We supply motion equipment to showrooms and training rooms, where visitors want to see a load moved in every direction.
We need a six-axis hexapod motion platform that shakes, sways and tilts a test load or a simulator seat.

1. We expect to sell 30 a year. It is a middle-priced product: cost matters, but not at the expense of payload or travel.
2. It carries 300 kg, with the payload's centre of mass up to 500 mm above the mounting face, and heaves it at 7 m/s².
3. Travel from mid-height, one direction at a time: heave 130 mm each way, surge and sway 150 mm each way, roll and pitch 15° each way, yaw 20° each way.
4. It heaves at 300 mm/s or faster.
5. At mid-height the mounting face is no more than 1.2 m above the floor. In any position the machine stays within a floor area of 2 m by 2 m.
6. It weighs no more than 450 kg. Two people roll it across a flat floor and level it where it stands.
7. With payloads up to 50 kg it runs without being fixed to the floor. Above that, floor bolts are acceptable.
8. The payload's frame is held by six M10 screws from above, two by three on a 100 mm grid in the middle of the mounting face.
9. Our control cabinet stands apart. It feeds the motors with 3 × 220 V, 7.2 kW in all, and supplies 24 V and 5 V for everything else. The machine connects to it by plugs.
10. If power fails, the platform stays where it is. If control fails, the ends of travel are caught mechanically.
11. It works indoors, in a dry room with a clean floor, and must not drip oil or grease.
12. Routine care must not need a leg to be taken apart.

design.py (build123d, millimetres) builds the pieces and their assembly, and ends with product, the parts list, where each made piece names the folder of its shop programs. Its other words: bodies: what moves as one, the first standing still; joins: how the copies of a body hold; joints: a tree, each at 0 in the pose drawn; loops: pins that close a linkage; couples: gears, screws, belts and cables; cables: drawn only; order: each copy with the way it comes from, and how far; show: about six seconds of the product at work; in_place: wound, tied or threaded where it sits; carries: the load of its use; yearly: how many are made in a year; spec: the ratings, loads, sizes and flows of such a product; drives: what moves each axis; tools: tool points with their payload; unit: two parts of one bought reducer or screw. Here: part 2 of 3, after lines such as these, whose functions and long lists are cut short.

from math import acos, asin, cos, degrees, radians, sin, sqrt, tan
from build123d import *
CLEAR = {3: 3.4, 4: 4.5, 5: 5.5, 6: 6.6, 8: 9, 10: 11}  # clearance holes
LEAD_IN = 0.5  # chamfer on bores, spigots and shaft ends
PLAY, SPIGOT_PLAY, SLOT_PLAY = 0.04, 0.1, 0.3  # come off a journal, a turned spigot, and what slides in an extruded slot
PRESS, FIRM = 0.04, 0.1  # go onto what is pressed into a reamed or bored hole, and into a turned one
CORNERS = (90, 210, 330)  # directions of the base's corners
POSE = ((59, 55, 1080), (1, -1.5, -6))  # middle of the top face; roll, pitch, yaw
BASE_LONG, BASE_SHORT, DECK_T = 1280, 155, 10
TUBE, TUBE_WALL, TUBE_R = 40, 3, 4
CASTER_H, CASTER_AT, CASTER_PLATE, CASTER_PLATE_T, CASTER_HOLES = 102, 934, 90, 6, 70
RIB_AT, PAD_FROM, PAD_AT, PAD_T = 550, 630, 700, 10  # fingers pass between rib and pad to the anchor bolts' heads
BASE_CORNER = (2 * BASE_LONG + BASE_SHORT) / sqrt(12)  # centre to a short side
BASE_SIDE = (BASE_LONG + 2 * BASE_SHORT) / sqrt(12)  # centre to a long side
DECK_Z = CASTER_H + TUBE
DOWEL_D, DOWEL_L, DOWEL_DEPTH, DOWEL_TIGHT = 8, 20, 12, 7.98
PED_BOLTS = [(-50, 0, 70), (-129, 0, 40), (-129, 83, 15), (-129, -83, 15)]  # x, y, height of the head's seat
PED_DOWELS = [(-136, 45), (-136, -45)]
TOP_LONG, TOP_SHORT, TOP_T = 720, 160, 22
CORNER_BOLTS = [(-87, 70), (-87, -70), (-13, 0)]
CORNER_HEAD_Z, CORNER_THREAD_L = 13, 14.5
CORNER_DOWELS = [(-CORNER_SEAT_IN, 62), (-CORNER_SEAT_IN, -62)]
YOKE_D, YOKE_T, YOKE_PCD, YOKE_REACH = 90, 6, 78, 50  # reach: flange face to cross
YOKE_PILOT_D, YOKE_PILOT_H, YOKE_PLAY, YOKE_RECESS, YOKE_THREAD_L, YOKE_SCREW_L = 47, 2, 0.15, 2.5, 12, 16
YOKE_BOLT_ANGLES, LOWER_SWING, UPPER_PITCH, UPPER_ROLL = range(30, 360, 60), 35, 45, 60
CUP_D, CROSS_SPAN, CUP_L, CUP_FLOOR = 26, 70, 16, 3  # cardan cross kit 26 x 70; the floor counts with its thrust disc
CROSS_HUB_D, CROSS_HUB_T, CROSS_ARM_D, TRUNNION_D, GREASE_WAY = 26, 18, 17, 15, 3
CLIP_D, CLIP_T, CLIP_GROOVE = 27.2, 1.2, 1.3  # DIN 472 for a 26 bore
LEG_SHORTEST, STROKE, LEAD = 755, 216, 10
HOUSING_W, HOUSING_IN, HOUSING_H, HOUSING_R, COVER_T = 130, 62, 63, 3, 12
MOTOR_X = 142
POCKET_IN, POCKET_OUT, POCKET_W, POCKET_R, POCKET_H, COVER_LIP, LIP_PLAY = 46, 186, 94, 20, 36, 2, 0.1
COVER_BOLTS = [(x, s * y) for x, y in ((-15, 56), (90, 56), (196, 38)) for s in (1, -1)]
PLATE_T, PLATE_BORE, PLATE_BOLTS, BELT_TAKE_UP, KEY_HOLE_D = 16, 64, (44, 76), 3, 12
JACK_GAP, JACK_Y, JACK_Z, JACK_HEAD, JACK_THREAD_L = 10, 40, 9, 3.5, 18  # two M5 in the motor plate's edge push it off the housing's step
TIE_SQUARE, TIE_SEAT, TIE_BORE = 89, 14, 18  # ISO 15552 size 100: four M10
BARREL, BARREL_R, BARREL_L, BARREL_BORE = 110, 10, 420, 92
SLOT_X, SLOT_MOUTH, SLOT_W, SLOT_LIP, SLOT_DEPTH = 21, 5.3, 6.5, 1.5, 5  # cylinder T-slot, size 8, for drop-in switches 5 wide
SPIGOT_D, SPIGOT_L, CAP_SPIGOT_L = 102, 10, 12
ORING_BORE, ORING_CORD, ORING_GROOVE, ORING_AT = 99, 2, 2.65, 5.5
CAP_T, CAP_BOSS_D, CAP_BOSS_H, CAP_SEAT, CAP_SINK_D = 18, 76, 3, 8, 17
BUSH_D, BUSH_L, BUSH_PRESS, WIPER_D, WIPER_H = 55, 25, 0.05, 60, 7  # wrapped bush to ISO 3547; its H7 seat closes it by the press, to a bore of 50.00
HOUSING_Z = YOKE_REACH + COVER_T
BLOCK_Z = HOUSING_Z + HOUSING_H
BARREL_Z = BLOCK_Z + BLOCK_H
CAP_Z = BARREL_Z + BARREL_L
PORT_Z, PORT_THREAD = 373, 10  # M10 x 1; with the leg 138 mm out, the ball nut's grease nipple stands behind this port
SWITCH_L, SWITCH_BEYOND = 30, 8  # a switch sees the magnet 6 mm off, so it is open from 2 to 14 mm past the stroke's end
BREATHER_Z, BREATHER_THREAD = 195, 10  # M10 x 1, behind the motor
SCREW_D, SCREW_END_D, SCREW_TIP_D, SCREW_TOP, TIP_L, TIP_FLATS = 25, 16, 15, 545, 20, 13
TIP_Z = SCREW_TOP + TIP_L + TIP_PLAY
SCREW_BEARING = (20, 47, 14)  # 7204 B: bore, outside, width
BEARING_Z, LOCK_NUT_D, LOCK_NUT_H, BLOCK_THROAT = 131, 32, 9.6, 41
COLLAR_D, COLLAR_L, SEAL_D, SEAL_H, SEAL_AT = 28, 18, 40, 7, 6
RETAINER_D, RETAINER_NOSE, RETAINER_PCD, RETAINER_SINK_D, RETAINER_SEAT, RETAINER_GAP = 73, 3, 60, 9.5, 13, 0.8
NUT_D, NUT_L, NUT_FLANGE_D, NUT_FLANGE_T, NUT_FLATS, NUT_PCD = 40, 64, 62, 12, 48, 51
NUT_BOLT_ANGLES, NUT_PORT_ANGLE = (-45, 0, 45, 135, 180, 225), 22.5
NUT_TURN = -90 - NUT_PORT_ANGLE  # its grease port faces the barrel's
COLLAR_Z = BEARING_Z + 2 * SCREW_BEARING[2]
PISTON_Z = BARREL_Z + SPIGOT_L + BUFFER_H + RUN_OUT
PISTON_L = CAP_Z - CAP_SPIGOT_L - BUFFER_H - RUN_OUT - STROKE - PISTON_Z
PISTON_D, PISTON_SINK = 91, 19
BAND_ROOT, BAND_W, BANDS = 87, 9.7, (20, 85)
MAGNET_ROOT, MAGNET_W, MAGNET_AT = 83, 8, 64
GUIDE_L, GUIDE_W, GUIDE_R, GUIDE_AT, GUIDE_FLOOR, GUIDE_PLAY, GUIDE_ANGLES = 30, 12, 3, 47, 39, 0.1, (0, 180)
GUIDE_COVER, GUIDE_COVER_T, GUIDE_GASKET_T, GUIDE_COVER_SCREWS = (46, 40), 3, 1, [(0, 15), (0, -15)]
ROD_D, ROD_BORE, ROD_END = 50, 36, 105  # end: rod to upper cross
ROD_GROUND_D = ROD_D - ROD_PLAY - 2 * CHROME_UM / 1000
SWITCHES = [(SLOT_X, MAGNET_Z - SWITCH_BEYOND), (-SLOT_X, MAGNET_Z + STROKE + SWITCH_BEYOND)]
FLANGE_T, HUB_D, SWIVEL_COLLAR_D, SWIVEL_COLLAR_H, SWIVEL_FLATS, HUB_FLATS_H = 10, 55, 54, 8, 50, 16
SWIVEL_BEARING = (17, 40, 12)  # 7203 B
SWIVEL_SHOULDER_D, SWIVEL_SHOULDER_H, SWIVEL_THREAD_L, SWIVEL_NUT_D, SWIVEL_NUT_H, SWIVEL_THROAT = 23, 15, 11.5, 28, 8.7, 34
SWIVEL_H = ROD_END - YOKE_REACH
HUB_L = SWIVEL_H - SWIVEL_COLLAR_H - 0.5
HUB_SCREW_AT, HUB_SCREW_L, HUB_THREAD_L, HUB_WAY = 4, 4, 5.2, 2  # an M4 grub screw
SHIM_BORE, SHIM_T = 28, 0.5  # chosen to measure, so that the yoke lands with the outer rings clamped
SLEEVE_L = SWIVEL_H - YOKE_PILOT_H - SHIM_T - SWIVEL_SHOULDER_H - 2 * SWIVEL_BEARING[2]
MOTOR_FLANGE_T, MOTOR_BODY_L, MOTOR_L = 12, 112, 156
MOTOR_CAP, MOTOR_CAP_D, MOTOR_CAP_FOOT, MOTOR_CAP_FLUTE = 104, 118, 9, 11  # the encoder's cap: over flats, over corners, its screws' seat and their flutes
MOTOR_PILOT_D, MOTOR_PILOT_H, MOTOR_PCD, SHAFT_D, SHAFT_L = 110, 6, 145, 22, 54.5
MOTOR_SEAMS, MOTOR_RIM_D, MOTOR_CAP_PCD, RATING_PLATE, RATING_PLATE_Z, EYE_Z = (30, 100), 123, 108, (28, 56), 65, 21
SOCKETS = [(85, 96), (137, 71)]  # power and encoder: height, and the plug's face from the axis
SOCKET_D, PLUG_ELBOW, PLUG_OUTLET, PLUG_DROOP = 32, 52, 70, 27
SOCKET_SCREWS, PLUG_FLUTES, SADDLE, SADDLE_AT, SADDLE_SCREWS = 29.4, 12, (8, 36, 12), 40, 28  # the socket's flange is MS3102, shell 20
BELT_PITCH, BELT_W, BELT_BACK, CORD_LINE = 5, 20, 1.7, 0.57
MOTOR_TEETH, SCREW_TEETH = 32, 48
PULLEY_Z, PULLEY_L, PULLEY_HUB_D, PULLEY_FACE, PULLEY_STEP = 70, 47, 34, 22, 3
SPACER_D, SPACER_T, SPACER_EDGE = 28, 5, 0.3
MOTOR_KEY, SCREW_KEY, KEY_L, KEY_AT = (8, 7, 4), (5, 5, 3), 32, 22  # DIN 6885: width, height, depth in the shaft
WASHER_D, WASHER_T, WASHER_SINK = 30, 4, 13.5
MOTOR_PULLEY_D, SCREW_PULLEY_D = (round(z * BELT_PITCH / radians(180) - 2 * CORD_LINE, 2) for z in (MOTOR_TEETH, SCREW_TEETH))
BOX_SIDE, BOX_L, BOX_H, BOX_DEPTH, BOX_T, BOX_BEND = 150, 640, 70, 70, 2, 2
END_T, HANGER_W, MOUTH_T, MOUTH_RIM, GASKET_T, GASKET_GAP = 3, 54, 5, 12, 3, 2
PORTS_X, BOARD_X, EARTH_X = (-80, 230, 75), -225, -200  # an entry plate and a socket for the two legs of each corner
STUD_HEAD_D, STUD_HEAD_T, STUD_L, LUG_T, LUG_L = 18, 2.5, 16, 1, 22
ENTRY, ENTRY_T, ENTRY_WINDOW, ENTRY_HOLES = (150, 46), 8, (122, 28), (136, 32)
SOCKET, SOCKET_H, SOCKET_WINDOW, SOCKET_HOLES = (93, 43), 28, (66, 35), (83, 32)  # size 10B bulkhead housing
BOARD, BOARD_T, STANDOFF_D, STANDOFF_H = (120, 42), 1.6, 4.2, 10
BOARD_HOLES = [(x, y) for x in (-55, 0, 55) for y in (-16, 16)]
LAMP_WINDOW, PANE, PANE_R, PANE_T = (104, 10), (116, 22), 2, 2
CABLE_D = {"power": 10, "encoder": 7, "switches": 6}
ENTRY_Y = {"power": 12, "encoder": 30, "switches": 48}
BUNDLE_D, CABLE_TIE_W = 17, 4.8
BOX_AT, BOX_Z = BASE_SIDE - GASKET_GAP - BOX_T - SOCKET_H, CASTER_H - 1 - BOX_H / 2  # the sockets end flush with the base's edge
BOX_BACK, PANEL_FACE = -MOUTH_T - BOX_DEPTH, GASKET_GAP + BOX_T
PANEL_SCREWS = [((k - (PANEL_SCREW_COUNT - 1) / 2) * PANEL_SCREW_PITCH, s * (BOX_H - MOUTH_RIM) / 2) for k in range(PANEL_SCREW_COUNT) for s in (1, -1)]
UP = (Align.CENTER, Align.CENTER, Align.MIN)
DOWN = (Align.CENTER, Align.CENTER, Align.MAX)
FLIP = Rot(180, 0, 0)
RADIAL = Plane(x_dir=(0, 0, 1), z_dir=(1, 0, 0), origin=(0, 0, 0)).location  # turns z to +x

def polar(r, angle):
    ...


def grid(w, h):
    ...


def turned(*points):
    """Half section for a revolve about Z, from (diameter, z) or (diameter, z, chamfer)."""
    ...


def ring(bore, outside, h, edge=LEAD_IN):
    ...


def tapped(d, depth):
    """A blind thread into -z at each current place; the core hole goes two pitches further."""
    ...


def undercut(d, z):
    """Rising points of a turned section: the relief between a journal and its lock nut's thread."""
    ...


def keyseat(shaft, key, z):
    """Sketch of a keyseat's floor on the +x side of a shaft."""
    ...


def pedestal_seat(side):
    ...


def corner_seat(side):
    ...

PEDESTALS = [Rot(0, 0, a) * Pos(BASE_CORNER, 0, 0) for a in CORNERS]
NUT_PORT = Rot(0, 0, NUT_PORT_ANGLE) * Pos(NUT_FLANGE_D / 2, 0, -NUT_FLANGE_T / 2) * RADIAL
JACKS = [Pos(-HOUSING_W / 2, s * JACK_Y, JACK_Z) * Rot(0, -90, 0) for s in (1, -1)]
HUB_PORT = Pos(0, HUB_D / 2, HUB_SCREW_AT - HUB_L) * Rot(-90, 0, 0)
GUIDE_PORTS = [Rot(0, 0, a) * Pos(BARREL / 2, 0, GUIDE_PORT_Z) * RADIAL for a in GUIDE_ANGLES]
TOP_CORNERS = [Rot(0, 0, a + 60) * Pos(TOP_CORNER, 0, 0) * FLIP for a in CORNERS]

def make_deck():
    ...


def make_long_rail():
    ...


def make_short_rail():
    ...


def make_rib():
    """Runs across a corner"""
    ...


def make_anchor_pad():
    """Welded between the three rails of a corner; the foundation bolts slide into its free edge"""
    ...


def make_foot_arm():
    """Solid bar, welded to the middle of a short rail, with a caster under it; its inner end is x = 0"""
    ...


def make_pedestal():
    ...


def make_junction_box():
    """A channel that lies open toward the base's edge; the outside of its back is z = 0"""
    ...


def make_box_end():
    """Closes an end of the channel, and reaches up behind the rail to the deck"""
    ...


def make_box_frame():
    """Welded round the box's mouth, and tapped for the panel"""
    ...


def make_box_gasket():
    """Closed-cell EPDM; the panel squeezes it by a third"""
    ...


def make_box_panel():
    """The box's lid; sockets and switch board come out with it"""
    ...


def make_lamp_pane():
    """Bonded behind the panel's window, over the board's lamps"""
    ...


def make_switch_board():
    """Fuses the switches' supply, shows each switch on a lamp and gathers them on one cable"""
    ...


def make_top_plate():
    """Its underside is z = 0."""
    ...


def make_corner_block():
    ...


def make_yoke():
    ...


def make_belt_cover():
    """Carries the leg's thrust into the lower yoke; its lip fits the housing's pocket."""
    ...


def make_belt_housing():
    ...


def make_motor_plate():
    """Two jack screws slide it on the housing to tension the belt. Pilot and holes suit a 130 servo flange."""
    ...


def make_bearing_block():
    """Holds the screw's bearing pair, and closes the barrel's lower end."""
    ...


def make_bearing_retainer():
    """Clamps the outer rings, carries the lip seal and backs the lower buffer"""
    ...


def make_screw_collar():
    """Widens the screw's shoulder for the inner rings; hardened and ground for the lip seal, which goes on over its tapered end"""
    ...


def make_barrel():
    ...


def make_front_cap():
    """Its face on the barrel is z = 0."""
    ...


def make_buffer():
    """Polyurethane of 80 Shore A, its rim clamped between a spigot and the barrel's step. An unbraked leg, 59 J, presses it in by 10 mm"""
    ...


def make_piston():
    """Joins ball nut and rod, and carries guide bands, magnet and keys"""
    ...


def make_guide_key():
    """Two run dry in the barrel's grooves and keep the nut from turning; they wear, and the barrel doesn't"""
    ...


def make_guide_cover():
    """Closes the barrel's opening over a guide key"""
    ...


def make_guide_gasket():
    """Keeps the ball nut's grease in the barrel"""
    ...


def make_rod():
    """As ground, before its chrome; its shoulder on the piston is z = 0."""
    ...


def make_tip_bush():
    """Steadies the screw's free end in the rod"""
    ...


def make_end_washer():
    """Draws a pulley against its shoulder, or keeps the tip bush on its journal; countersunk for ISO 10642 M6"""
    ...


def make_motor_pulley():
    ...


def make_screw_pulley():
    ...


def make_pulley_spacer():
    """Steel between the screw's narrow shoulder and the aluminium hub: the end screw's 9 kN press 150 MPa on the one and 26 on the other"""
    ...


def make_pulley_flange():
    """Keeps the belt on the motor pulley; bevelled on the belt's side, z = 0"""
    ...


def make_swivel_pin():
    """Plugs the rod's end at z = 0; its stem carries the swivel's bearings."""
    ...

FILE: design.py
def make_rod_flange():
    """Its face for the yoke is z = 0."""
    low, seat, bore = -HUB_L, SWIVEL_SHOULDER_H - SWIVEL_H, SWIVEL_BEARING[1]
    with BuildPart() as flange:
        revolve(turned((SWIVEL_THROAT, low, LEAD_IN), (HUB_D, low, LEAD_IN), (HUB_D, -FLANGE_T, 1.5), (YOKE_D, -FLANGE_T, LEAD_IN), (YOKE_D, 0, LEAD_IN),
                       (YOKE_PILOT_D, 0, LEAD_IN), (YOKE_PILOT_D, -YOKE_RECESS), (bore, -YOKE_RECESS, LEAD_IN), (bore, seat), (SWIVEL_THROAT, seat)), Axis.Z)
        with PolarLocations(YOKE_PCD / 2, len(YOKE_BOLT_ANGLES), YOKE_BOLT_ANGLES[0] + 90):
            Hole(6 / 2)
        with Locations(*[(s * (SWIVEL_FLATS + HUB_D) / 2, 0, low) for s in (1, -1)]):
            Box(HUB_D, HUB_D, HUB_FLATS_H, align=UP, mode=Mode.SUBTRACT)  # spanner flats
        with Locations(HUB_PORT):
            tapped(4, HUB_THREAD_L)
            Hole(HUB_WAY / 2, HUB_D / 2)
    return flange.part


def make_swivel_sleeve():
    """The yoke's pilot clamps the outer rings through it and a shim"""
    with BuildPart() as sleeve:
        revolve(ring(SWIVEL_THROAT, SWIVEL_BEARING[1] - 0.1, SLEEVE_L), Axis.Z)
    return sleeve.part


# ---------------------------------------------------------------- bought parts
def make_cap_screw(d, length):
    """ISO 4762"""
    head, key = {3: (5.5, 2.5), 4: (7, 3), 5: (8.5, 4), 6: (10, 5), 8: (13, 6), 10: (16, 8)}[d]
    with BuildPart() as screw:
        revolve(turned((0, -length), (d, -length, 0.5), (d, 0), (head, 0), (head, d, d / 12), (0, d)), Axis.Z)
        with BuildSketch(Plane.XY.offset(d)):
            RegularPolygon(key / 2, 6, major_radius=False)
        extrude(amount=-0.55 * d, mode=Mode.SUBTRACT)
    return screw.part


def make_yoke_screw():
    """DIN 7984 M6; its low head passes under the other yoke's ears."""
    with BuildPart() as screw:
        revolve(turned((0, -YOKE_SCREW_L), (6, -YOKE_SCREW_L, 0.5), (6, 0), (10, 0), (10, 4, 0.5), (0, 4)), Axis.Z)
        with BuildSketch(Plane.XY.offset(4)):
            RegularPolygon(4 / 2, 6, major_radius=False)
        extrude(amount=-3, mode=Mode.SUBTRACT)
    return screw.part


def make_countersunk_screw():
    """ISO 10642 M6 x 16"""
    with BuildPart() as screw:
        revolve(turned((0, -16), (6, -16, 0.6), (6, -3.72), (13.44, 0), (0, 0)), Axis.Z)
        with BuildSketch():
            RegularPolygon(4 / 2, 6, major_radius=False)
        extrude(amount=-2.6, mode=Mode.SUBTRACT)
    return screw.part


def make_flange_screw():
    """M6 x 20, with locking ribs under its flange"""
    with BuildPart() as screw:
        add(make_cap_screw(6, 20))
        Cylinder(13.5 / 2, 1.4, align=UP)
    return screw.part


def make_jack_screw():
    """ISO 4017 M5 x 20"""
    with BuildPart() as screw:
        with BuildSketch():
            RegularPolygon(8 / 2, 6, major_radius=False)
        extrude(amount=JACK_HEAD)
        revolve(turned((0, -20), (5, -20, 0.6), (5, 0), (0, 0)), Axis.Z)
    return screw.part


def make_hub_screw():
    """ISO 4026 M4"""
    with BuildPart() as screw:
        revolve(turned((0, -HUB_SCREW_L), (4, -HUB_SCREW_L, 0.6), (4, 0), (0, 0)), Axis.Z)
        with BuildSketch():
            RegularPolygon(2 / 2, 6, major_radius=False)
        extrude(amount=-1.5, mode=Mode.SUBTRACT)
    return screw.part


def make_insert_nut(d, flats, hexagon_h, h, flange=0):
    """With a nylon insert: ISO 10511, or DIN 6926 with a flange"""
    with BuildPart() as nut:
        with BuildSketch():
            RegularPolygon(flats / 2, 6, major_radius=False)
        extrude(amount=hexagon_h)
        Cylinder(0.45 * flats, h, align=UP)
        if flange:
            Cylinder(flange / 2, 1.2, align=UP)
        Hole(d / 2)
    return nut.part


def make_earth_lug():
    """Ring terminal for M8; its barrel looks along x."""
    with BuildPart() as lug:
        with BuildSketch():
            Circle(14 / 2)
            Rectangle(LUG_L, 5, align=(Align.MIN, Align.CENTER))
            Circle(8.4 / 2, mode=Mode.SUBTRACT)
        extrude(amount=LUG_T)
        with Locations(Pos(LUG_L, 0, 2.5) * RADIAL):
            Cylinder(2.7, 9, align=DOWN)
    return lug.part


def make_blanking_plug():
    """Two slit legs snap their barbs behind the belt cover"""
    stem, grip = KEY_HOLE_D - 0.2, COVER_T + COVER_LIP + 0.2
    with BuildPart() as plug:
        revolve(turned((0, -1), (KEY_HOLE_D + 3, -1, 0.5), (KEY_HOLE_D + 3, 0), (stem, 0), (stem, grip), (KEY_HOLE_D + 1, grip + 0.3), (stem - 0.6, grip + 2.5),
                       (stem - 2.4, grip + 2.5), (stem - 2.4, 0.5), (0, 0.5)), Axis.Z)
        with Locations((0, 0, 2)):
            Box(5, 2 * KEY_HOLE_D, 2 * grip, align=UP, mode=Mode.SUBTRACT)
    return plug.part


def make_breather():
    """Sintered filter in a hexagon; its face on the barrel is z = 0"""
    with BuildPart() as breather:
        with BuildSketch():
            RegularPolygon(13 / 2, 6, major_radius=False)
        extrude(amount=6)
        Cylinder(BREATHER_THREAD / 2, 4, align=DOWN)
        Hole(6 / 2)
    return breather.part


def make_dowel():
    """ISO 2338"""
    with BuildPart() as dowel:
        revolve(turned((0, 0), (DOWEL_D, 0, 0.8), (DOWEL_D, DOWEL_L, 0.8), (0, DOWEL_L)), Axis.Z)
    return dowel.part


def make_weld_stud():
    """DIN 34817 M8 x 16; its head's welded face is z = 0."""
    with BuildPart() as stud:
        revolve(turned((0, 0), (STUD_HEAD_D, 0), (STUD_HEAD_D, STUD_HEAD_T), (8, STUD_HEAD_T), (8, STUD_HEAD_T + STUD_L, 0.5), (0, STUD_HEAD_T + STUD_L)), Axis.Z)
    return stud.part


def make_ring(bore, outside, h, edge=0.3):
    with BuildPart() as part:
        revolve(ring(bore, outside, h, edge), Axis.Z)
    return part.part


def make_inner_ring(bore, outside, w):
    with BuildPart() as inner:
        revolve(ring(bore, bore + 0.3 * (outside - bore), w, 0.4), Axis.Z)
    return inner.part


def make_outer_ring(bore, outside, w):
    """With its balls and cage, which stand back from the faces."""
    inside, rim = bore + 0.3 * (outside - bore) + 0.1, outside - 0.3 * (outside - bore)
    with BuildPart() as outer:
        revolve(turned((inside, 1), (rim, 1), (rim, 0), (outside, 0, 0.5), (outside, w, 0.5), (rim, w), (rim, w - 1), (inside, w - 1)), Axis.Z)
    return outer.part


def make_lock_nut(thread, outside, h):
    """Slotted nut GUK, with a nylon ring in its collar; it bears on z = 0."""
    slotted = 2 * h / 3
    with BuildPart() as nut:
        revolve(turned((thread, 0), (outside - 5, 0), (outside, 1.5), (outside, slotted), (outside - 5, slotted), (outside - 5, h, 1), (thread, h)), Axis.Z)
        with PolarLocations(outside / 2, 4):
            Box(4, 4, h, align=UP, mode=Mode.SUBTRACT)
    return nut.part


def make_lip_seal(bore, outside, h):
    """As sold, its case is 0.15 to 0.3 over its seat, and its lip is tight on the shaft"""
    with BuildPart() as seal:
        revolve(turned((outside + FIRM, 0, 0.3), (outside + FIRM, h - 2), (bore + 4, h - 2), (bore + 1.5, h), (bore, h), (bore, h - 1.5), (bore + 2, 0)), Axis.Z)
    return seal.part


def make_oring():
    with BuildPart() as oring:
        Torus((ORING_BORE + ORING_CORD) / 2, ORING_CORD / 2)
    return oring.part


def make_cross():
    """Forged in one piece; its nipple feeds all four cups through the trunnions"""
    shoulder, end = CROSS_SPAN / 2 - CUP_L - 0.2, CROSS_SPAN / 2 - CUP_FLOOR - PLAY / 2
    arm = turned((0, 0), (CROSS_ARM_D, 0), (CROSS_ARM_D, shoulder), (TRUNNION_D, shoulder), (TRUNNION_D, end, 1), (0, end))
    with BuildPart() as trunnion:
        revolve(arm, Axis.Z)
        split(bisect_by=Plane.XY.offset(CROSS_ARM_D / 2 + 0.5))
    with BuildPart() as cross:
        Cylinder(CROSS_HUB_D / 2, CROSS_HUB_T)
        chamfer(cross.edges().filter_by(GeomType.CIRCLE), 2)
        with PolarLocations(0, 4), Locations(RADIAL):
            add(trunnion)
            Hole(GREASE_WAY / 2)
        with Locations(Rot(0, 0, 45) * RADIAL * Pos(0, 0, CROSS_HUB_D / 2)):
            Cylinder(7 / 2, 6)
            Cylinder(5 / 2, 8, align=UP)
            Hole(2 / 2, CROSS_HUB_D / 2)
    return cross.part


def make_needle_cup():
    """With its needles, thrust disc and seal; the outside of its floor is z = 0."""
    with BuildPart() as cup:
        revolve(turned((TRUNNION_D + PLAY, -CUP_L, 0.3), (CUP_D + PRESS, -CUP_L, 1.5), (CUP_D + PRESS, 0, LEAD_IN), (0, 0), (0, -CUP_FLOOR), (TRUNNION_D + PLAY, -CUP_FLOOR)), Axis.Z)
    return cup.part


def make_circlip():
    with BuildPart() as clip:
        with BuildSketch():
            Circle(CLIP_D / 2)
            with Locations((0.4, 0)):
                Circle(CLIP_D / 2 - 2.1, mode=Mode.SUBTRACT)
            with Locations(*[polar(CLIP_D / 2 - 2.3, s * 25) for s in (1, -1)]):
                Circle(2)
                Circle(1, mode=Mode.SUBTRACT)
            Rectangle(CLIP_D, 4, align=(Align.MIN, Align.CENTER), mode=Mode.SUBTRACT)
        extrude(amount=CLIP_T)
    return clip.part


def make_parallel_key(key):
    """DIN 6885 A"""
    with BuildPart() as part:
        with BuildSketch():
            SlotOverall(KEY_L, key[0])
        extrude(amount=key[1])
    return part.part


def make_ball_screw():
    """Ordered with machined ends; z = 0 is the lower cross."""
    journal, low, shoulder, tip = SCREW_BEARING[0], PULLEY_Z + 0.5, COLLAR_Z + COLLAR_L, TIP_Z
    with BuildPart() as screw:
        revolve(turned((0, low), (SCREW_END_D, low, LEAD_IN), (SCREW_END_D, PULLEY_Z + PULLEY_L), (journal, PULLEY_Z + PULLEY_L, 0.6), *undercut(journal, BEARING_Z),
                       (journal, shoulder), (SCREW_D, shoulder), (SCREW_D, SCREW_TOP), (SCREW_TIP_D, SCREW_TOP), (SCREW_TIP_D, tip, LEAD_IN), (0, tip)), Axis.Z)
        extrude(keyseat(SCREW_END_D, SCREW_KEY, PULLEY_Z + KEY_AT), SCREW_KEY[1], mode=Mode.SUBTRACT)
        with Locations(*[(0, s * (TIP_FLATS + SCREW_TIP_D) / 2, tip) for s in (1, -1)]):
            Box(SCREW_TIP_D, SCREW_TIP_D, TIP_L / 2, align=DOWN, mode=Mode.SUBTRACT)  # a spanner holds it here against the lock nut
        with Locations(Pos(0, 0, low) * FLIP, Pos(0, 0, tip)):
            tapped(6, 14)
    return screw.part


def make_ball_nut():
    """The flange's face on the piston is z = 0."""
    with BuildPart() as nut:
        revolve(turned((SCREW_D + 0.1, -NUT_FLANGE_T), (NUT_FLANGE_D, -NUT_FLANGE_T), (NUT_FLANGE_D, 0), (NUT_D, 0), (NUT_D, NUT_L - NUT_FLANGE_T, 1), (SCREW_D + 0.1, NUT_L - NUT_FLANGE_T)), Axis.Z)
        Box(2 * NUT_FLANGE_D, NUT_FLATS, 2 * NUT_L, mode=Mode.INTERSECT)
        with Locations(*[polar(NUT_PCD / 2, a) for a in NUT_BOLT_ANGLES]):
            Hole(CLEAR[6] / 2)
        with Locations(NUT_PORT):
            Hole(6 / 2, 7)
            Hole(GREASE_WAY / 2, NUT_FLANGE_D / 2)  # to the ball track
    return nut.part


def pan_head():
    """The slotted head of an M3 screw that belongs to a bought unit."""
    with BuildPart() as head:
        revolve(turned((0, 0), (5.5, 0), (5.5, 1.8, 0.5), (0, 1.8)), Axis.Z)
        with Locations((0, 0, 1)):
            Box(6, 0.8, 1, align=UP, mode=Mode.SUBTRACT)
    return head.part


def make_motor():
    """Case with stator, brake and encoder; its mounting face is z = 0, its sockets look toward +y."""
    head = pan_head()
    with BuildPart() as motor:
        with BuildSketch():
            RectangleRounded(HOUSING_W, HOUSING_W, 6)
        extrude(amount=MOTOR_FLANGE_T)
        with BuildSketch(Plane.XY.offset(MOTOR_FLANGE_T)) as body:
            Rectangle(HOUSING_W - 1, HOUSING_W - 1)
            with Locations(*grid(HOUSING_W, HOUSING_W)):
                RectangleRounded(48, 48, 10, mode=Mode.SUBTRACT)
            chamfer([v for v in body.vertices() if max(abs(v.X), abs(v.Y)) > HOUSING_W / 2 - 1], 4)
            with PolarLocations(HOUSING_W / 2, 4), Locations((0, 27), (0, -27)):
                Rectangle(3, 2, mode=Mode.SUBTRACT)
        extrude(amount=MOTOR_BODY_L - MOTOR_FLANGE_T)
        with BuildSketch(*[Plane.XY.offset(z) for z in MOTOR_SEAMS]):
            Rectangle(HOUSING_W, HOUSING_W)
            Rectangle(HOUSING_W - 2, HOUSING_W - 2, mode=Mode.SUBTRACT)
        extrude(amount=1, mode=Mode.SUBTRACT)  # seams of the end shields
        with BuildSketch(Plane.XY.offset(MOTOR_BODY_L)):
            Rectangle(MOTOR_CAP, MOTOR_CAP)
            Circle(MOTOR_CAP_D / 2, mode=Mode.INTERSECT)
        extrude(amount=MOTOR_L - MOTOR_BODY_L)
        chamfer(motor.edges().group_by(Axis.Z)[-1], 2)
        with Locations((0, 0, MOTOR_BODY_L)):
            Cylinder(MOTOR_RIM_D / 2, 3, align=UP)
        with BuildSketch(Plane.XY.offset(MOTOR_BODY_L + MOTOR_CAP_FOOT)), PolarLocations(MOTOR_CAP_D / 2, 4, 45):
            SlotCenterToCenter(MOTOR_CAP_D - MOTOR_CAP_PCD, MOTOR_CAP_FLUTE)
        extrude(amount=MOTOR_L, mode=Mode.SUBTRACT)
        with Locations((0, 0, MOTOR_BODY_L + MOTOR_CAP_FOOT)), PolarLocations(MOTOR_CAP_PCD / 2, 4, 45):
            add(make_cap_screw(4, 12))  # the encoder cap's screws
        with Locations((1 - HOUSING_W / 2, 0, RATING_PLATE_Z)):
            Box(2, *RATING_PLATE)
        with Locations(Pos(HOUSING_W / 2, 0, EYE_Z) * RADIAL):
            CounterBoreHole(8 / 2, 16 / 2, 1.5, 10)  # for a lifting eye
        Cylinder((MOTOR_PILOT_D - PLAY) / 2, MOTOR_PILOT_H, align=DOWN)
        for (z, face), side in zip(SOCKETS, (42, 38)):
            with Locations(Pos(0, face, z) * Rot(-90, 0, 0)):
                with Locations((0, 0, -2)):
                    Box(side, side, face - 50, align=DOWN)
                    with Locations(*grid(SOCKET_SCREWS, SOCKET_SCREWS)):
                        add(head)
                Cylinder(SOCKET_D / 2, 20)
        with PolarLocations(MOTOR_PCD / 2, 4, 45):
            Hole(CLEAR[8] / 2)
        revolve(turned((0, -MOTOR_PILOT_H), (25.1, -MOTOR_PILOT_H), (25.1, 22), (66, 22), (66, 88), (20.1, 88), (20.1, 136), (0, 136)), Axis.Z, mode=Mode.SUBTRACT)
    return motor.part


def make_motor_rotor():
    shoulder = PULLEY_Z + PULLEY_L - BLOCK_Z
    with BuildPart() as rotor:
        revolve(turned((0, -SHAFT_L), (SHAFT_D, -SHAFT_L, LEAD_IN), (SHAFT_D, shoulder), (25, shoulder), (25, 22.1), (65, 22.1), (65, 87.9), (20, 87.9), (20, 135), (0, 135)), Axis.Z)
        extrude(keyseat(SHAFT_D, MOTOR_KEY, PULLEY_Z + KEY_AT - BLOCK_Z), MOTOR_KEY[1], mode=Mode.SUBTRACT)
        with Locations(Pos(0, 0, -SHAFT_L) * FLIP):
            tapped(6, 14)
    return rotor.part


def make_elbow_plug():
    """MS3108, shell 20: coupling nut along z, cable outlet along x."""
    head = pan_head()
    with BuildPart() as plug:
        revolve(turned((SOCKET_D, 0), (37, 0, 1), (37, 8), (35, 9), (35, 11), (37, 12), (37, 18, 1), (31, 18), (31, 24), (35, 24, 1), (35, 34, 1), (29, 34), (29, PLUG_ELBOW - 15),
                       (0, PLUG_ELBOW - 15), (0, 10), (SOCKET_D, 10)), Axis.Z)
        with BuildSketch(Plane.XY.offset(PLUG_ELBOW - 15)):
            Circle(29 / 2)
        revolve(axis=Axis((15, 0, PLUG_ELBOW - 15), (0, 1, 0)), revolution_arc=90)
        outlet = turned((0, 15), (29, 15), (29, 22), (32, 22, 1), (32, 34, 1), (22, 34), (22, 45, 1), (17, 45), (14, PLUG_OUTLET), (0, PLUG_OUTLET))
        revolve(Pos(0, 0, PLUG_ELBOW) * Rot(0, 90, 0) * outlet, Axis((0, 0, PLUG_ELBOW), (1, 0, 0)))
        with PolarLocations(37 / 2, PLUG_FLUTES):
            Box(1.4, 3, 18, align=UP, mode=Mode.SUBTRACT)  # the coupling nut's grip
        with Locations((SADDLE_AT, 0, PLUG_ELBOW)):
            Box(*SADDLE)
            with Locations(*[(0, s * SADDLE_SCREWS / 2, SADDLE[2] / 2) for s in (1, -1)]):
                add(head)
    return plug.part


def make_belt():
    """Its back lies on the tips of the pulleys; its 97 teeth are left undrawn"""
    with BuildPart() as belt:
        with BuildSketch():
            for more, mode in ((BELT_BACK, Mode.ADD), (0, Mode.SUBTRACT)):
                large, small = SCREW_PULLEY_D / 2 + more, MOTOR_PULLEY_D / 2 + more
                leave = degrees(acos((large - small) / MOTOR_X))
                a, b = Vector(polar(large, leave)), Vector(polar(small, leave)) + (MOTOR_X, 0)
                with BuildLine():
                    ThreePointArc(a, (-large, 0), (a.X, -a.Y))
                    Line((a.X, -a.Y), (b.X, -b.Y))
                    ThreePointArc((b.X, -b.Y), (MOTOR_X + small, 0), b)
                    Line(b, a)
                make_face(mode=mode)
        extrude(amount=BELT_W)
    return belt.part


def make_switch():
    """Drops into a T-slot; the barrel's face is y = 0. The cam that its screw turns under the lips is left undrawn"""
    with BuildPart() as switch:
        Box(SLOT_MOUTH - SLOT_PLAY, SLOT_DEPTH, SWITCH_L, align=(Align.CENTER, Align.MIN, Align.CENTER))
    return switch.part


def make_switch_plug():
    """Mated pair of four-pole inline plugs, along z."""
    with BuildPart() as plug:
        Box(12, 11, 40)
        Box(15, 14, 20)
    return plug.part


def make_cable_tie():
    """Closed round a leg's three cables, along z."""
    with BuildPart() as tie:
        Cylinder(BUNDLE_D / 2 + 1.2, CABLE_TIE_W)
        with Locations((BUNDLE_D / 2 + 2.5, 0)):
            Box(5, 7, CABLE_TIE_W + 3)
        Hole(BUNDLE_D / 2)
    return tie.part


def make_grease_nipple():
    """DIN 3405 funnel type, M6"""
    with BuildPart() as nipple:
        with BuildSketch():
            RegularPolygon(7 / 2, 6, major_radius=False)
        extrude(amount=3)
        Cylinder(6 / 2, 6, align=DOWN)
        with Locations((0, 0, 3)):
            CounterSinkHole(2 / 2, 5 / 2)
    return nipple.part


def make_port_plug():
    """DIN 910"""
    with BuildPart() as plug:
        revolve(turned((0, -8), (PORT_THREAD, -8, 0.5), (PORT_THREAD, 0), (14, 0), (14, 3, 0.5), (0, 3)), Axis.Z)
        with BuildSketch(Plane.XY.offset(3)):
            RegularPolygon(10 / 2, 6, major_radius=False)
        extrude(amount=6)
    return plug.part


FOOT_X, WHEEL_X, WHEEL_D, THUMBWHEEL_Z = 6, -55, 63, 40  # caster; x points outward, the floor is z = 0
BELL_R, BELL_HOLE_ANGLE, BELL_HOLE_Z = 38, 70, 23  # the body round the foot, with a small hole under each window


def make_caster():
    with BuildPart() as caster:
        with BuildSketch(Plane.XY.offset(5)):
            with Locations((FOOT_X, 0)):
                Circle(BELL_R)
        extrude(amount=75)
        fillet(caster.edges(), 4)
        with BuildSketch(Plane.XZ) as cheek:
            Polygon((0, 12), (0, 80), (-30, 80), (WHEEL_X - 16, 45), (WHEEL_X - 16, 12), align=None)
            fillet(cheek.vertices().filter_by_position(Axis.X, WHEEL_X - 17, WHEEL_X), 12)
        extrude(amount=23, both=True)
        with Locations((0, 0, 80)):
            Cylinder(28, CASTER_H - CASTER_PLATE_T - 80, align=UP)
        with BuildSketch(Plane.XY.offset(CASTER_H)):
            RectangleRounded(CASTER_PLATE, CASTER_PLATE, 8)
            with Locations(*grid(CASTER_HOLES, CASTER_HOLES)):
                Circle(CLEAR[8] / 2, mode=Mode.SUBTRACT)
        extrude(amount=-CASTER_PLATE_T)
        with Locations(Pos(WHEEL_X, 0, WHEEL_D / 2 + 2) * Rot(90, 0, 0)):
            Cylinder(WHEEL_D / 2 + 1, 32, mode=Mode.SUBTRACT)
            Cylinder(5, 50)
        with Locations((FOOT_X, 0, 0)):
            Cylinder(27, 18, align=UP, mode=Mode.SUBTRACT)
            Cylinder(6, 70, align=UP, mode=Mode.SUBTRACT)
            with Locations(*[Rot(0, 0, s * BELL_HOLE_ANGLE) * Pos(BELL_R, 0, BELL_HOLE_Z) * RADIAL for s in (1, -1)]):
                Hole(5 / 2, 4)
            with Locations((0, 0, THUMBWHEEL_Z - 10)):
                Cylinder(32, 30, align=UP, mode=Mode.SUBTRACT)
                with Locations(*[Rot(0, 0, s * 55) * Pos(34, 0, 0) for s in (1, -1)]):
                    Box(30, 48, 30, align=UP, mode=Mode.SUBTRACT)
    return caster.part


def make_caster_wheel():
    return make_ring(10, WHEEL_D, 30, 2)


def make_caster_foot():
    with BuildPart() as foot:
        revolve(turned((0, 0), (52, 0, 2), (52, 14, 2), (12, 14), (12, 70), (0, 70)), Axis.Z)
    return foot.part


def make_thumbwheel():
    with BuildPart() as wheel:
        with BuildSketch():
            Circle(28)
            Circle(6, mode=Mode.SUBTRACT)
            with PolarLocations(29, 12):
                Circle(4, mode=Mode.SUBTRACT)
        extrude(amount=16)
    return wheel.part


def make_entry_plate():
    """Grips and seals six cables; its face on the wall is z = 0"""
    with BuildPart() as plate:
        with BuildSketch():
            RectangleRounded(*ENTRY, 5)
            with Locations(*grid(*ENTRY_HOLES)):
                Circle(CLEAR[4] / 2, mode=Mode.SUBTRACT)
            for kind, y in ENTRY_Y.items():
                with Locations((y, 0), (-y, 0)):
                    Circle(CABLE_D[kind] / 2 + 0.25, mode=Mode.SUBTRACT)
        extrude(amount=ENTRY_T)
    return plate.part


def make_cabinet_socket():
    """Bulkhead housing with its keyed modules; its face on the wall is z = 0"""
    with BuildPart() as socket:
        with BuildSketch():
            RectangleRounded(*SOCKET, 3)
            with Locations(*grid(*SOCKET_HOLES)):
                Circle(CLEAR[4] / 2, mode=Mode.SUBTRACT)
        extrude(amount=4)
        with BuildSketch():
            RectangleRounded(73, SOCKET[1], 5)
        extrude(amount=SOCKET_H)
        with Locations((0, 0, SOCKET_H)):
            Box(SOCKET_WINDOW[0], SOCKET_WINDOW[1], 14, align=DOWN, mode=Mode.SUBTRACT)
        Box(SOCKET_WINDOW[0] - 2, SOCKET_WINDOW[1] - 2, 12, align=DOWN)
    return socket.part


def make_standoff():
    with BuildPart() as standoff:
        Cylinder(STANDOFF_D / 2, STANDOFF_H, align=UP)
        Hole(3 / 2)
    return standoff.part


# ---------------------------------------------------------------- places
def top_place(at, turn):
    """The top plate's underside, for its face's middle at that point."""
    return Pos(*at) * Rot(0, 0, turn[2]) * Rot(0, turn[1], 0) * Rot(turn[0], 0, 0) * Pos(0, 0, -TOP_T)


def way(place, *direction):
    return ((place * Pos(*direction)).position - place.position).normalized()


def spot(place, *point):
    return (place * Pos(*point)).position

class Leg:
    """The frames of one leg's links. All have z along the leg or out of their seat."""

    def __init__(self, number, top):
        corner, self.side, self.number = (number - 1) // 2, (1, -1)[number % 2], number
        self.corner = Rot(0, 0, CORNERS[corner])
        self.lower_seat = Pos(0, 0, DECK_Z + DECK_T) * PEDESTALS[corner] * pedestal_seat(self.side)
        self.upper_seat = top * TOP_CORNERS[corner if self.side > 0 else corner - 1] * corner_seat(self.side)
        low, high = spot(self.lower_seat, 0, 0, YOKE_REACH), spot(self.upper_seat, 0, 0, YOKE_REACH)
        self.length, self.axis = (high - low).length, (high - low).normalized()
        self.lower_cross, self.cylinder = self.cardan(low, way(self.lower_seat, 1, 0, 0))
        self.upper_cross, self.swivel = self.cardan(high, way(self.upper_seat, 1, 0, 0))
        self.rod = self.cylinder * Pos(0, 0, self.length - LEG_SHORTEST)
        self.rod_end = self.rod * Pos(0, 0, LEG_SHORTEST - ROD_END)
        self.piston = self.rod * Pos(0, 0, PISTON_Z)
        self.rotor = self.cylinder * Pos(MOTOR_X, 0, BLOCK_Z)
        self.motor = self.rotor * Rot(0, 0, 90 - 90 * self.side)  # sockets away from the neighbour
        self.plugs = [self.rotor * Plane((0, self.side * face, z), x_dir=(-cos(radians(PLUG_DROOP)), 0, -sin(radians(PLUG_DROOP))), z_dir=(0, self.side, 0)).location for z, face in SOCKETS]
        self.yokes = [self.lower_seat, self.cylinder * Pos(0, 0, YOKE_REACH) * FLIP * Rot(0, 0, 90), self.swivel * Pos(0, 0, -YOKE_REACH) * Rot(0, 0, 90), self.upper_seat]
        self.ears = [yoke * Pos(0, 0, YOKE_REACH) * Rot(0, s * 90, 0) for yoke in self.yokes for s in (1, -1)]
        self.shaft_ends = [self.cylinder * Pos(0, 0, PULLEY_Z) * FLIP, self.cylinder * Pos(MOTOR_X, 0, PULLEY_Z) * FLIP, self.cylinder * Pos(0, 0, TIP_Z)]
        self.switch_plug = Pos(spot(self.cylinder, -BARREL / 2, -BARREL / 2, PORT_Z) - (0, 0, 110))

    def cardan(self, centre, fixed):
        """The cross, and the link beyond it: x is the seated yoke's axis, y the leg's."""
        across = self.axis.cross(fixed).normalized()
        return Plane(centre, x_dir=fixed, z_dir=fixed.cross(across)).location, Plane(centre, x_dir=across.cross(self.axis), z_dir=self.axis).location


TOP = top_place(*POSE)
LEGS = [Leg(n, TOP) for n in range(1, 7)]
FRAME = [Rot(0, 0, a) for a in CORNERS]
FEET = [turn * Pos(CASTER_AT, 0, 0) for turn in FRAME]
SEATS = [Pos(0, 0, DECK_Z + DECK_T) * place for place in PEDESTALS]
BLOCKS = [TOP * place for place in TOP_CORNERS]
BOX = Plane((*polar(BOX_AT, BOX_SIDE), BOX_Z), x_dir=(*polar(1, BOX_SIDE + 90), 0), z_dir=(*polar(1, BOX_SIDE), 0)).location
ENTRIES = [BOX * Pos(x, 0, BOX_BACK) * FLIP for x in PORTS_X]
OUTLETS = [BOX * Pos(x, 0, PANEL_FACE) for x in PORTS_X]
BOARD_PLACE = BOX * Pos(BOARD_X, 0, PANEL_FACE - STANDOFF_H - BOARD_T)
EARTH = BOX * Pos(EARTH_X, 0, BOX_BACK + BOX_T)  # earths the box, and the base that it is welded to

# A leg's three cables loop under the base as one bundle; x runs along that side toward the leg, y across it
SHORT_LOOP = [(392, -530, 135), (344, -497, 57), (280, -440, 40), (150, -370, 20)]
LONG_LOOP = [(351, -542, 190), (370, -542, 112), (438, -547, 52), (520, -542, 27), (603, -522, 32), (636, -477, 54), (603, -413, 76), (480, -330, 55), (260, -220, 18)]
BOX_LOOP = [(392, -530, 135), (385, -490, 45), (385, -390, 15), (380, -240, 12)]  # past the junction box's ends
LOOPS = (SHORT_LOOP, BOX_LOOP, BOX_LOOP, LONG_LOOP, SHORT_LOOP, SHORT_LOOP)
BOWS = {(5, "power"): [(467, -570, 300), (445, -545, 215)], (5, "switches"): [(225, -450, 295), (265, -490, 225), (360, -520, 185)]}  # on the way to the loop
IN_BUNDLE = {"power": (-3.7, 0), "encoder": (4.4, 2.8), "switches": (3.5, -3.8)}
TIED_AT = [(number, 0) for number in range(1, 7)] + [(4, 2), (4, 3), (5, 1), (5, 2)]  # leg, point of its loop


def beside(leg, x, y, z):
    return spot(leg.corner * Rot(0, 0, 90 + leg.side * 60), -leg.side * x, y, z)


def heading(points, k):
    """The way that a smooth line through the points runs at point k."""
    before, here, after = points[max(k - 1, 0)], points[k], points[min(k + 1, len(points) - 1)]
    return sum((step.normalized() for step in (here - before, after - here) if step.length), Vector()).normalized()


def bundle(leg):
    """Places along a leg's bundle, z along it, from its first tie to the floor behind the junction box."""
    loop, port = LOOPS[leg.number - 1], PORTS_X[(leg.number - 1) // 2]
    entry, wide = port - leg.side * ENTRY_Y["encoder"], 60 if loop is BOX_LOOP else 0
    points = [beside(leg, *p) for p in loop] + [spot(BOX, x, 15 - BOX_Z, BOX_BACK - z) for x, z in ((entry - leg.side * wide, 190), (entry, 0))]
    places, across = [], way(leg.corner, 1, 0, 0)
    for k, point in enumerate(points[:-1]):
        along = heading(points, k)
        across = along.cross(across).cross(along)
        places.append(Plane(point, x_dir=across, z_dir=along).location)
    return places


def each_leg(link, part, *places):
    """A copy at each of these places on that link of every leg."""
    return [getattr(leg, link) * place * part for leg in LEGS for place in places or [Pos()]]


def at_heights(*heights):
    return [Pos(0, 0, z) for z in heights]


def at_points(points, z, turn=Pos()):
    return [Pos(x, y, z) * turn for x, y in points]


if __name__ == "__main__":
    long_rail, short_rail, rib, pad, pedestal, corner_block = make_long_rail(), make_short_rail(), make_rib(), make_anchor_pad(), make_pedestal(), make_corner_block()
    caster, wheel, foot, thumbwheel = make_caster(), make_caster_wheel(), make_caster_foot(), make_thumbwheel()
    foot_arm = make_foot_arm()
    box_end, entry, socket, standoff, dowel, cable_tie = make_box_end(), make_entry_plate(), make_cabinet_socket(), make_standoff(), make_dowel(), make_cable_tie()
    yoke, yoke_screw, cross, cup, circlip, port_nut = make_yoke(), make_yoke_screw(), make_cross(), make_needle_cup(), make_circlip(), make_insert_nut(4, 7, 3.2, 5)
    plug, switch_plug, washer, washer_screw = make_elbow_plug(), make_switch_plug(), make_end_washer(), make_countersunk_screw()
    m = {size: make_cap_screw(*size) for size in ((3, 6), (4, 10), (4, 12), (4, 16), (5, 20), (6, 25), (8, 16), (8, 25), (10, 25), (10, 30), (10, 50), (10, 80))}
    rail_z, ties, teeth_z = CASTER_H + TUBE / 2, grid(TIE_SQUARE, TIE_SQUARE), PULLEY_Z + PULLEY_STEP
    screw_bearings = at_heights(BEARING_Z, BEARING_Z + SCREW_BEARING[2])
    swivel_bearings = [SWIVEL_SHOULDER_H + k * SWIVEL_BEARING[2] for k in (0, 1, 2)]
    assembly = Compound(children=[
        Pos(0, 0, DECK_Z) * make_deck(),  # Deck-1
        *[turn * Rot(0, 0, -30) * Pos(0, BASE_SIDE - TUBE / 2, rail_z) * long_rail for turn in FRAME],  # Long rail
        *[turn * Rot(0, 0, -90) * Pos(0, BASE_CORNER - TUBE / 2, rail_z) * short_rail for turn in FRAME],  # Short rail
        *[turn * Rot(0, 0, 90) * Pos(0, -RIB_AT, rail_z) * rib for turn in FRAME],  # Rib
        *[turn * Pos(PAD_AT, 0, CASTER_H) * pad for turn in FRAME],  # Anchor pad
        *[turn * Pos(BASE_CORNER, 0, CASTER_H) * foot_arm for turn in FRAME],  # Foot arm
        *[place * caster for place in FEET],  # Caster
        *[place * Pos(WHEEL_X, 15, WHEEL_D / 2 + 2) * Rot(90, 0, 0) * wheel for place in FEET],  # Caster wheel
        *[place * Pos(FOOT_X, 0, 0) * foot for place in FEET],  # Caster foot
        *[place * Pos(FOOT_X, 0, THUMBWHEEL_Z) * thumbwheel for place in FEET],  # Caster thumbwheel
        *[place * at * m[8, 16] for place in FEET for at in at_points(grid(CASTER_HOLES, CASTER_HOLES), CASTER_H - CASTER_PLATE_T, FLIP)],  # Caster screw
        *[place * pedestal for place in SEATS],  # Pedestal
        *[place * at * dowel for place in SEATS for at in at_points(PED_DOWELS, -DECK_T)],  # Pedestal dowel
        *[place * Pos(*PED_BOLTS[0]) * m[10, 80] for place in SEATS],  # Ridge screw
        *[place * Pos(*PED_BOLTS[1]) * m[10, 50] for place in SEATS],  # Toe screw
        *[place * Pos(*bolt) * m[10, 25] for place in SEATS for bolt in PED_BOLTS[2:]],  # Pedestal screw
        BOX * Pos(0, 0, BOX_BACK) * make_junction_box(),  # Junction box-1
        *[BOX * Pos(s * BOX_L / 2, 0, BOX_BACK + BOX_DEPTH / 2) * Rot(0, s * 90, 0) * box_end for s in (1, -1)],  # Box end
        BOX * Pos(0, 0, -MOUTH_T) * make_box_frame(),  # Box frame-1
        BOX * make_box_gasket(),  # Box gasket-1
        BOX * Pos(0, 0, GASKET_GAP) * make_box_panel(),  # Box panel-1
        BOX * Pos(BOARD_X, 0, GASKET_GAP - PANE_T) * make_lamp_pane(),  # Lamp pane-1
        *[BOX * at * m[4, 12] for at in at_points(PANEL_SCREWS, PANEL_FACE)],  # Panel screw
        EARTH * make_weld_stud(),  # Box stud-1
        EARTH * Pos(0, 0, STUD_HEAD_T + LUG_T) * make_insert_nut(8, 13, 6.8, 9.4, flange=17),  # Box nut-1
        EARTH * Pos(0, 0, STUD_HEAD_T) * make_earth_lug(),  # Earth lug-1
        *[place * entry for place in ENTRIES],  # Entry plate
        *[place * at * m[4, 16] for place in ENTRIES for at in at_points(grid(*ENTRY_HOLES), ENTRY_T)],  # Entry screw
        *[place * socket for place in OUTLETS],  # Cabinet socket
        *[place * at * m[4, 12] for place in OUTLETS for at in at_points(grid(*SOCKET_HOLES), 4)],  # Socket screw
        *[place * at * port_nut for places, holes in ((ENTRIES, ENTRY_HOLES), (OUTLETS, SOCKET_HOLES)) for place in places for at in at_points(grid(*holes), -BOX_T, FLIP)],  # Port nut
        *[BOARD_PLACE * at * standoff for at in at_points(BOARD_HOLES, BOARD_T + STANDOFF_H, FLIP)],  # Standoff
        BOARD_PLACE * make_switch_board(),  # Switch board-1
        *[BOARD_PLACE * at * m[3, 6] for at in at_points(BOARD_HOLES, 0, FLIP)],  # Board screw
        TOP * make_top_plate(),  # Top plate-1
        *[place * corner_block for place in BLOCKS],  # Corner block
        *[place * at * dowel for place in BLOCKS for at in at_points(CORNER_DOWELS, -DOWEL_L / 2)],  # Corner dowel
        *[place * at * m[10, 25] for place in BLOCKS for at in at_points(CORNER_BOLTS, CORNER_HEAD_Z)],  # Corner screw
        *[place * yoke for leg in LEGS for place in leg.yokes],  # Yoke
        *[place * Pos(*polar(YOKE_PCD / 2, a), YOKE_T) * yoke_screw for leg in LEGS for place in leg.yokes for a in YOKE_BOLT_ANGLES],  # Yoke screw
        *[place * cross for leg in LEGS for place in (leg.lower_cross, leg.upper_cross)],  # Cross
        *[ear * Pos(0, 0, CROSS_SPAN / 2) * cup for leg in LEGS for ear in leg.ears],  # Needle cup
        *[ear * Pos(0, 0, CROSS_SPAN / 2) * circlip for leg in LEGS for ear in leg.ears],  # Circlip
        *each_leg("cylinder", make_belt_cover(), Pos(0, 0, YOKE_REACH)),  # Belt cover
        *each_leg("cylinder", m[6, 25], *at_points(COVER_BOLTS, YOKE_REACH, FLIP)),  # Cover screw
        *each_leg("cylinder", make_belt_housing(), Pos(0, 0, HOUSING_Z)),  # Belt housing
        *each_leg("cylinder", m[10, 80], *at_points(ties, BLOCK_Z - TIE_SEAT, FLIP)),  # Housing screw
        *each_leg("rotor", make_motor_plate(), Pos(0, 0, -PLATE_T)),  # Motor plate
        *each_leg("rotor", make_flange_screw(), *at_points(grid(*PLATE_BOLTS), POCKET_H - HOUSING_H, FLIP)),  # Tension screw
        *each_leg("rotor", make_jack_screw(), *[Pos(JACK_HEAD - JACK_GAP, 0, -PLATE_T) * place for place in JACKS]),  # Jack screw
        *each_leg("rotor", make_blanking_plug(), *at_points(grid(*PLATE_BOLTS), YOKE_REACH - BLOCK_Z)),  # Blanking plug
        *each_leg("motor", make_motor()),  # Motor
        *each_leg("rotor", make_motor_rotor()),  # Motor rotor
        *each_leg("rotor", m[8, 25], *at_points([polar(MOTOR_PCD / 2, a) for a in range(45, 360, 90)], MOTOR_FLANGE_T)),  # Motor screw
        *[leg.plugs[0] * plug for leg in LEGS],  # Power plug
        *[leg.plugs[1] * plug for leg in LEGS],  # Encoder plug
        *each_leg("cylinder", make_motor_pulley(), Pos(MOTOR_X, 0, PULLEY_Z)),  # Motor pulley
        *each_leg("cylinder", make_pulley_flange(), Pos(MOTOR_X, 0, teeth_z) * FLIP, Pos(MOTOR_X, 0, teeth_z + PULLEY_FACE)),  # Pulley flange
        *each_leg("cylinder", make_parallel_key(MOTOR_KEY), Pos(MOTOR_X + SHAFT_D / 2 - MOTOR_KEY[2], 0, PULLEY_Z + KEY_AT) * RADIAL),  # Motor key
        *each_leg("cylinder", make_screw_pulley(), Pos(0, 0, PULLEY_Z)),  # Screw pulley
        *each_leg("cylinder", make_pulley_spacer(), Pos(0, 0, PULLEY_Z + PULLEY_L - SPACER_T)),  # Pulley spacer
        *each_leg("cylinder", make_parallel_key(SCREW_KEY), Pos(SCREW_END_D / 2 - SCREW_KEY[2], 0, PULLEY_Z + KEY_AT) * RADIAL),  # Screw key
        *each_leg("cylinder", make_belt(), Pos(0, 0, teeth_z + (PULLEY_FACE - BELT_W) / 2)),  # Belt
        *[place * washer for leg in LEGS for place in leg.shaft_ends],  # End washer
        *[place * Pos(0, 0, WASHER_T) * washer_screw for leg in LEGS for place in leg.shaft_ends],  # End screw
        *each_leg("cylinder", make_bearing_block(), Pos(0, 0, BLOCK_Z)),  # Bearing block
        *each_leg("cylinder", make_inner_ring(*SCREW_BEARING), *screw_bearings),  # Screw bearing inner
        *each_leg("cylinder", make_outer_ring(*SCREW_BEARING), *screw_bearings),  # Screw bearing outer
        *each_leg("cylinder", make_bearing_retainer(), Pos(0, 0, COLLAR_Z)),  # Bearing retainer
        *each_leg("cylinder", m[5, 20], *at_points([polar(RETAINER_PCD / 2, a) for a in range(45, 360, 90)], COLLAR_Z + RETAINER_SEAT)),  # Retainer screw
        *each_leg("cylinder", make_lip_seal(COLLAR_D, SEAL_D, SEAL_H), Pos(0, 0, COLLAR_Z + SEAL_AT)),  # Lip seal
        *each_leg("cylinder", make_screw_collar(), Pos(0, 0, COLLAR_Z)),  # Screw collar
        *each_leg("cylinder", make_lock_nut(SCREW_BEARING[0], LOCK_NUT_D, LOCK_NUT_H), Pos(0, 0, BEARING_Z) * FLIP),  # Screw lock nut
        *each_leg("cylinder", make_ball_screw()),  # Ball screw
        *each_leg("cylinder", make_tip_bush(), Pos(0, 0, SCREW_TOP)),  # Tip bush
        *each_leg("cylinder", make_barrel(), Pos(0, 0, BARREL_Z)),  # Barrel
        *each_leg("cylinder", make_oring(), *at_heights(BARREL_Z + ORING_AT, CAP_Z - ORING_AT)),  # O-ring
        *each_leg("cylinder", make_buffer(), Pos(0, 0, BARREL_Z + SPIGOT_L), Pos(0, 0, CAP_Z - CAP_SPIGOT_L) * FLIP),  # Buffer
        *each_leg("cylinder", make_breather(), Pos(BARREL / 2, 0, BREATHER_Z) * RADIAL),  # Breather
        *each_leg("cylinder", make_switch(), *[Pos(x, -BARREL / 2, z) for x, z in SWITCHES]),  # Limit switch
        *[leg.switch_plug * switch_plug for leg in LEGS],  # Switch plug
        *[bundle(LEGS[number - 1])[k] * cable_tie for number, k in TIED_AT],  # Cable tie
        *each_leg("cylinder", make_port_plug(), Pos(0, -BARREL / 2, PORT_Z) * Rot(90, 0, 0)),  # Port plug
        *each_leg("cylinder", make_guide_gasket(), *GUIDE_PORTS),  # Guide gasket
        *each_leg("cylinder", make_guide_cover(), *[port * Pos(0, 0, GUIDE_GASKET_T) for port in GUIDE_PORTS]),  # Guide cover
        *each_leg("cylinder", m[4, 10], *[port * at for port in GUIDE_PORTS for at in at_points(GUIDE_COVER_SCREWS, GUIDE_GASKET_T + GUIDE_COVER_T)]),  # Guide cover screw
        *each_leg("cylinder", make_front_cap(), Pos(0, 0, CAP_Z)),  # Front cap
        *each_leg("cylinder", m[10, 30], *at_points(ties, CAP_Z + CAP_SEAT)),  # Cap screw
        *each_leg("cylinder", make_ring(ROD_D + BUSH_PRESS, BUSH_D + BUSH_PRESS, BUSH_L, LEAD_IN), Pos(0, 0, CAP_Z - CAP_SPIGOT_L)),  # Rod bush
        *each_leg("cylinder", make_lip_seal(ROD_GROUND_D, WIPER_D, WIPER_H), Pos(0, 0, CAP_Z + CAP_T + CAP_BOSS_H - WIPER_H + 2)),  # Wiper
        *each_leg("piston", make_piston()),  # Piston
        *each_leg("piston", make_ball_nut(), Pos(0, 0, PISTON_SINK) * Rot(0, 0, NUT_TURN)),  # Ball nut
        *each_leg("piston", make_grease_nipple(), Pos(0, 0, PISTON_SINK) * Rot(0, 0, NUT_TURN) * NUT_PORT),  # Grease nipple
        *each_leg("piston", m[6, 25], *at_points([polar(NUT_PCD / 2, a + NUT_TURN) for a in NUT_BOLT_ANGLES], PISTON_SINK - NUT_FLANGE_T, FLIP)),  # Nut screw
        *each_leg("piston", make_ring(BAND_ROOT, BARREL_BORE - 0.1, BAND_W), *at_heights(*BANDS)),  # Guide band
        *each_leg("piston", make_ring(MAGNET_ROOT, PISTON_D - 1, MAGNET_W), Pos(0, 0, MAGNET_AT)),  # Magnet band
        *each_leg("piston", make_guide_key(), *[Rot(0, 0, a) * Pos(GUIDE_FLOOR, 0, GUIDE_AT) * RADIAL for a in GUIDE_ANGLES]),  # Guide key
        *each_leg("piston", make_rod(), Pos(0, 0, PISTON_L)),  # Rod
        *each_leg("rod_end", make_swivel_pin()),  # Swivel pin
        *each_leg("rod_end", make_inner_ring(*SWIVEL_BEARING), *at_heights(*swivel_bearings[:2])),  # Swivel bearing inner
        *each_leg("rod_end", make_outer_ring(*SWIVEL_BEARING), *at_heights(*swivel_bearings[:2])),  # Swivel bearing outer
        *each_leg("rod_end", make_lock_nut(SWIVEL_BEARING[0], SWIVEL_NUT_D, SWIVEL_NUT_H), Pos(0, 0, swivel_bearings[2])),  # Swivel lock nut
        *each_leg("rod_end", make_swivel_sleeve(), Pos(0, 0, swivel_bearings[2] + SHIM_T)),  # Swivel sleeve
        *each_leg("rod_end", make_ring(SHIM_BORE, SWIVEL_BEARING[1] - 0.1, SHIM_T, 0.05), Pos(0, 0, swivel_bearings[2])),  # Swivel shim
        *each_leg("swivel", make_rod_flange(), Pos(0, 0, -YOKE_REACH)),  # Rod flange
        *each_leg("swivel", make_hub_screw(), Pos(0, 0, -YOKE_REACH) * HUB_PORT),  # Hub screw
    ])


# ---------------------------------------------------------------- product
ABOVE, BELOW, OUTWARD = [0, 0, 1], [0, 0, -1], way(BOX, 0, 0, 1)
RATIO = SCREW_TEETH / MOTOR_TEETH
MOTOR_NM, MOTOR_PEAK_NM, MOTOR_RPM, EFFICIENCY, PAYLOAD_KG = 4, 12, 3000, 0.85, 300
THRUST = RATIO * radians(360) * EFFICIENCY / LEAD * 1000  # N for each N m of the motor
WHITE, BLACK = "white paint", "#18181a paint"


def copies(name, count, group=1):
    """Names of the copies in that group, where every group has this many."""
    return [f"{name}-{(group - 1) * count + k + 1}" for k in range(count)]


def made(name, material, finish, *threads):
    return {name: {"folder": name.lower().replace(" ", "_"), "material": material, "finish": finish, **({"threads": list(threads)} if threads else {})}}


def bought(name, kind, finish=None, material=None, grams=None, *threads, **more):
    given = {"finish": finish, "material": material, "grams": grams, "threads": list(threads)}
    return {name: {"bought": kind, **{k: v for k, v in given.items() if v}, **more}}


def thread(male, d, pitch, start, end):
    start, end = [(0, 0, p) if isinstance(p, (int, float)) else p for p in (start, end)]
    return {"male": male, "d": d, "pitch": pitch, "from": start, "to": end}


def put(names, direction=None, travel=None):
    names = [names] if isinstance(names, str) else names
    return {"put": names, **({"from": direction, "travel": travel} if direction else {})}


def bolt_yoke(leg, k):
    """Steps that bolt on a leg's yoke k: 0 on the pedestal, 1 on the cylinder, 2 on the rod, 3 under the top.
    The screws are fed in from the side, and turned with a stub-arm key."""
    place = leg.yokes[k]
    return [{"put": [screw], "path": [way(place, 0, 0, 1) * (YOKE_SCREW_L + 0.1), way(place, 0, sin(radians(a)), 0) * (20 if k else 40)]}
            for screw, a in zip(copies("Yoke screw", 6, 4 * (leg.number - 1) + k + 1), YOKE_BOLT_ANGLES)]


def cardan_steps(leg, end):
    """A whole joint is built under the bench press: each yoke is tilted over the bare cross, then its cups are pressed in."""
    number = 2 * leg.number - 1 + end
    steps = [put(f"Cross-{number}")]
    for k in (2 * end, 2 * end + 1):
        place, yoke = leg.yokes[k], 4 * (leg.number - 1) + k + 1
        side = -1 if k == 1 else 1  # the ear away from the nipple goes on first
        steps.append({"put": [f"Yoke-{yoke}"], "turn": {"at": spot(place, -22 * side, 0, 18), "axis": way(place, 0, side, 0), "angle": 23.3},
                      "path": [way(place, -7 * side, 0, -1) * 26, way(place, 0, 0, -1) * 60]})
        steps += [put(copies(name, 2, yoke)[ear], way(leg.ears[2 * k + ear], 0, 0, 1), 30) for name in ("Needle cup", "Circlip") for ear in (0, 1)]
    return {"group": f"cardan {number}", "steps": steps}
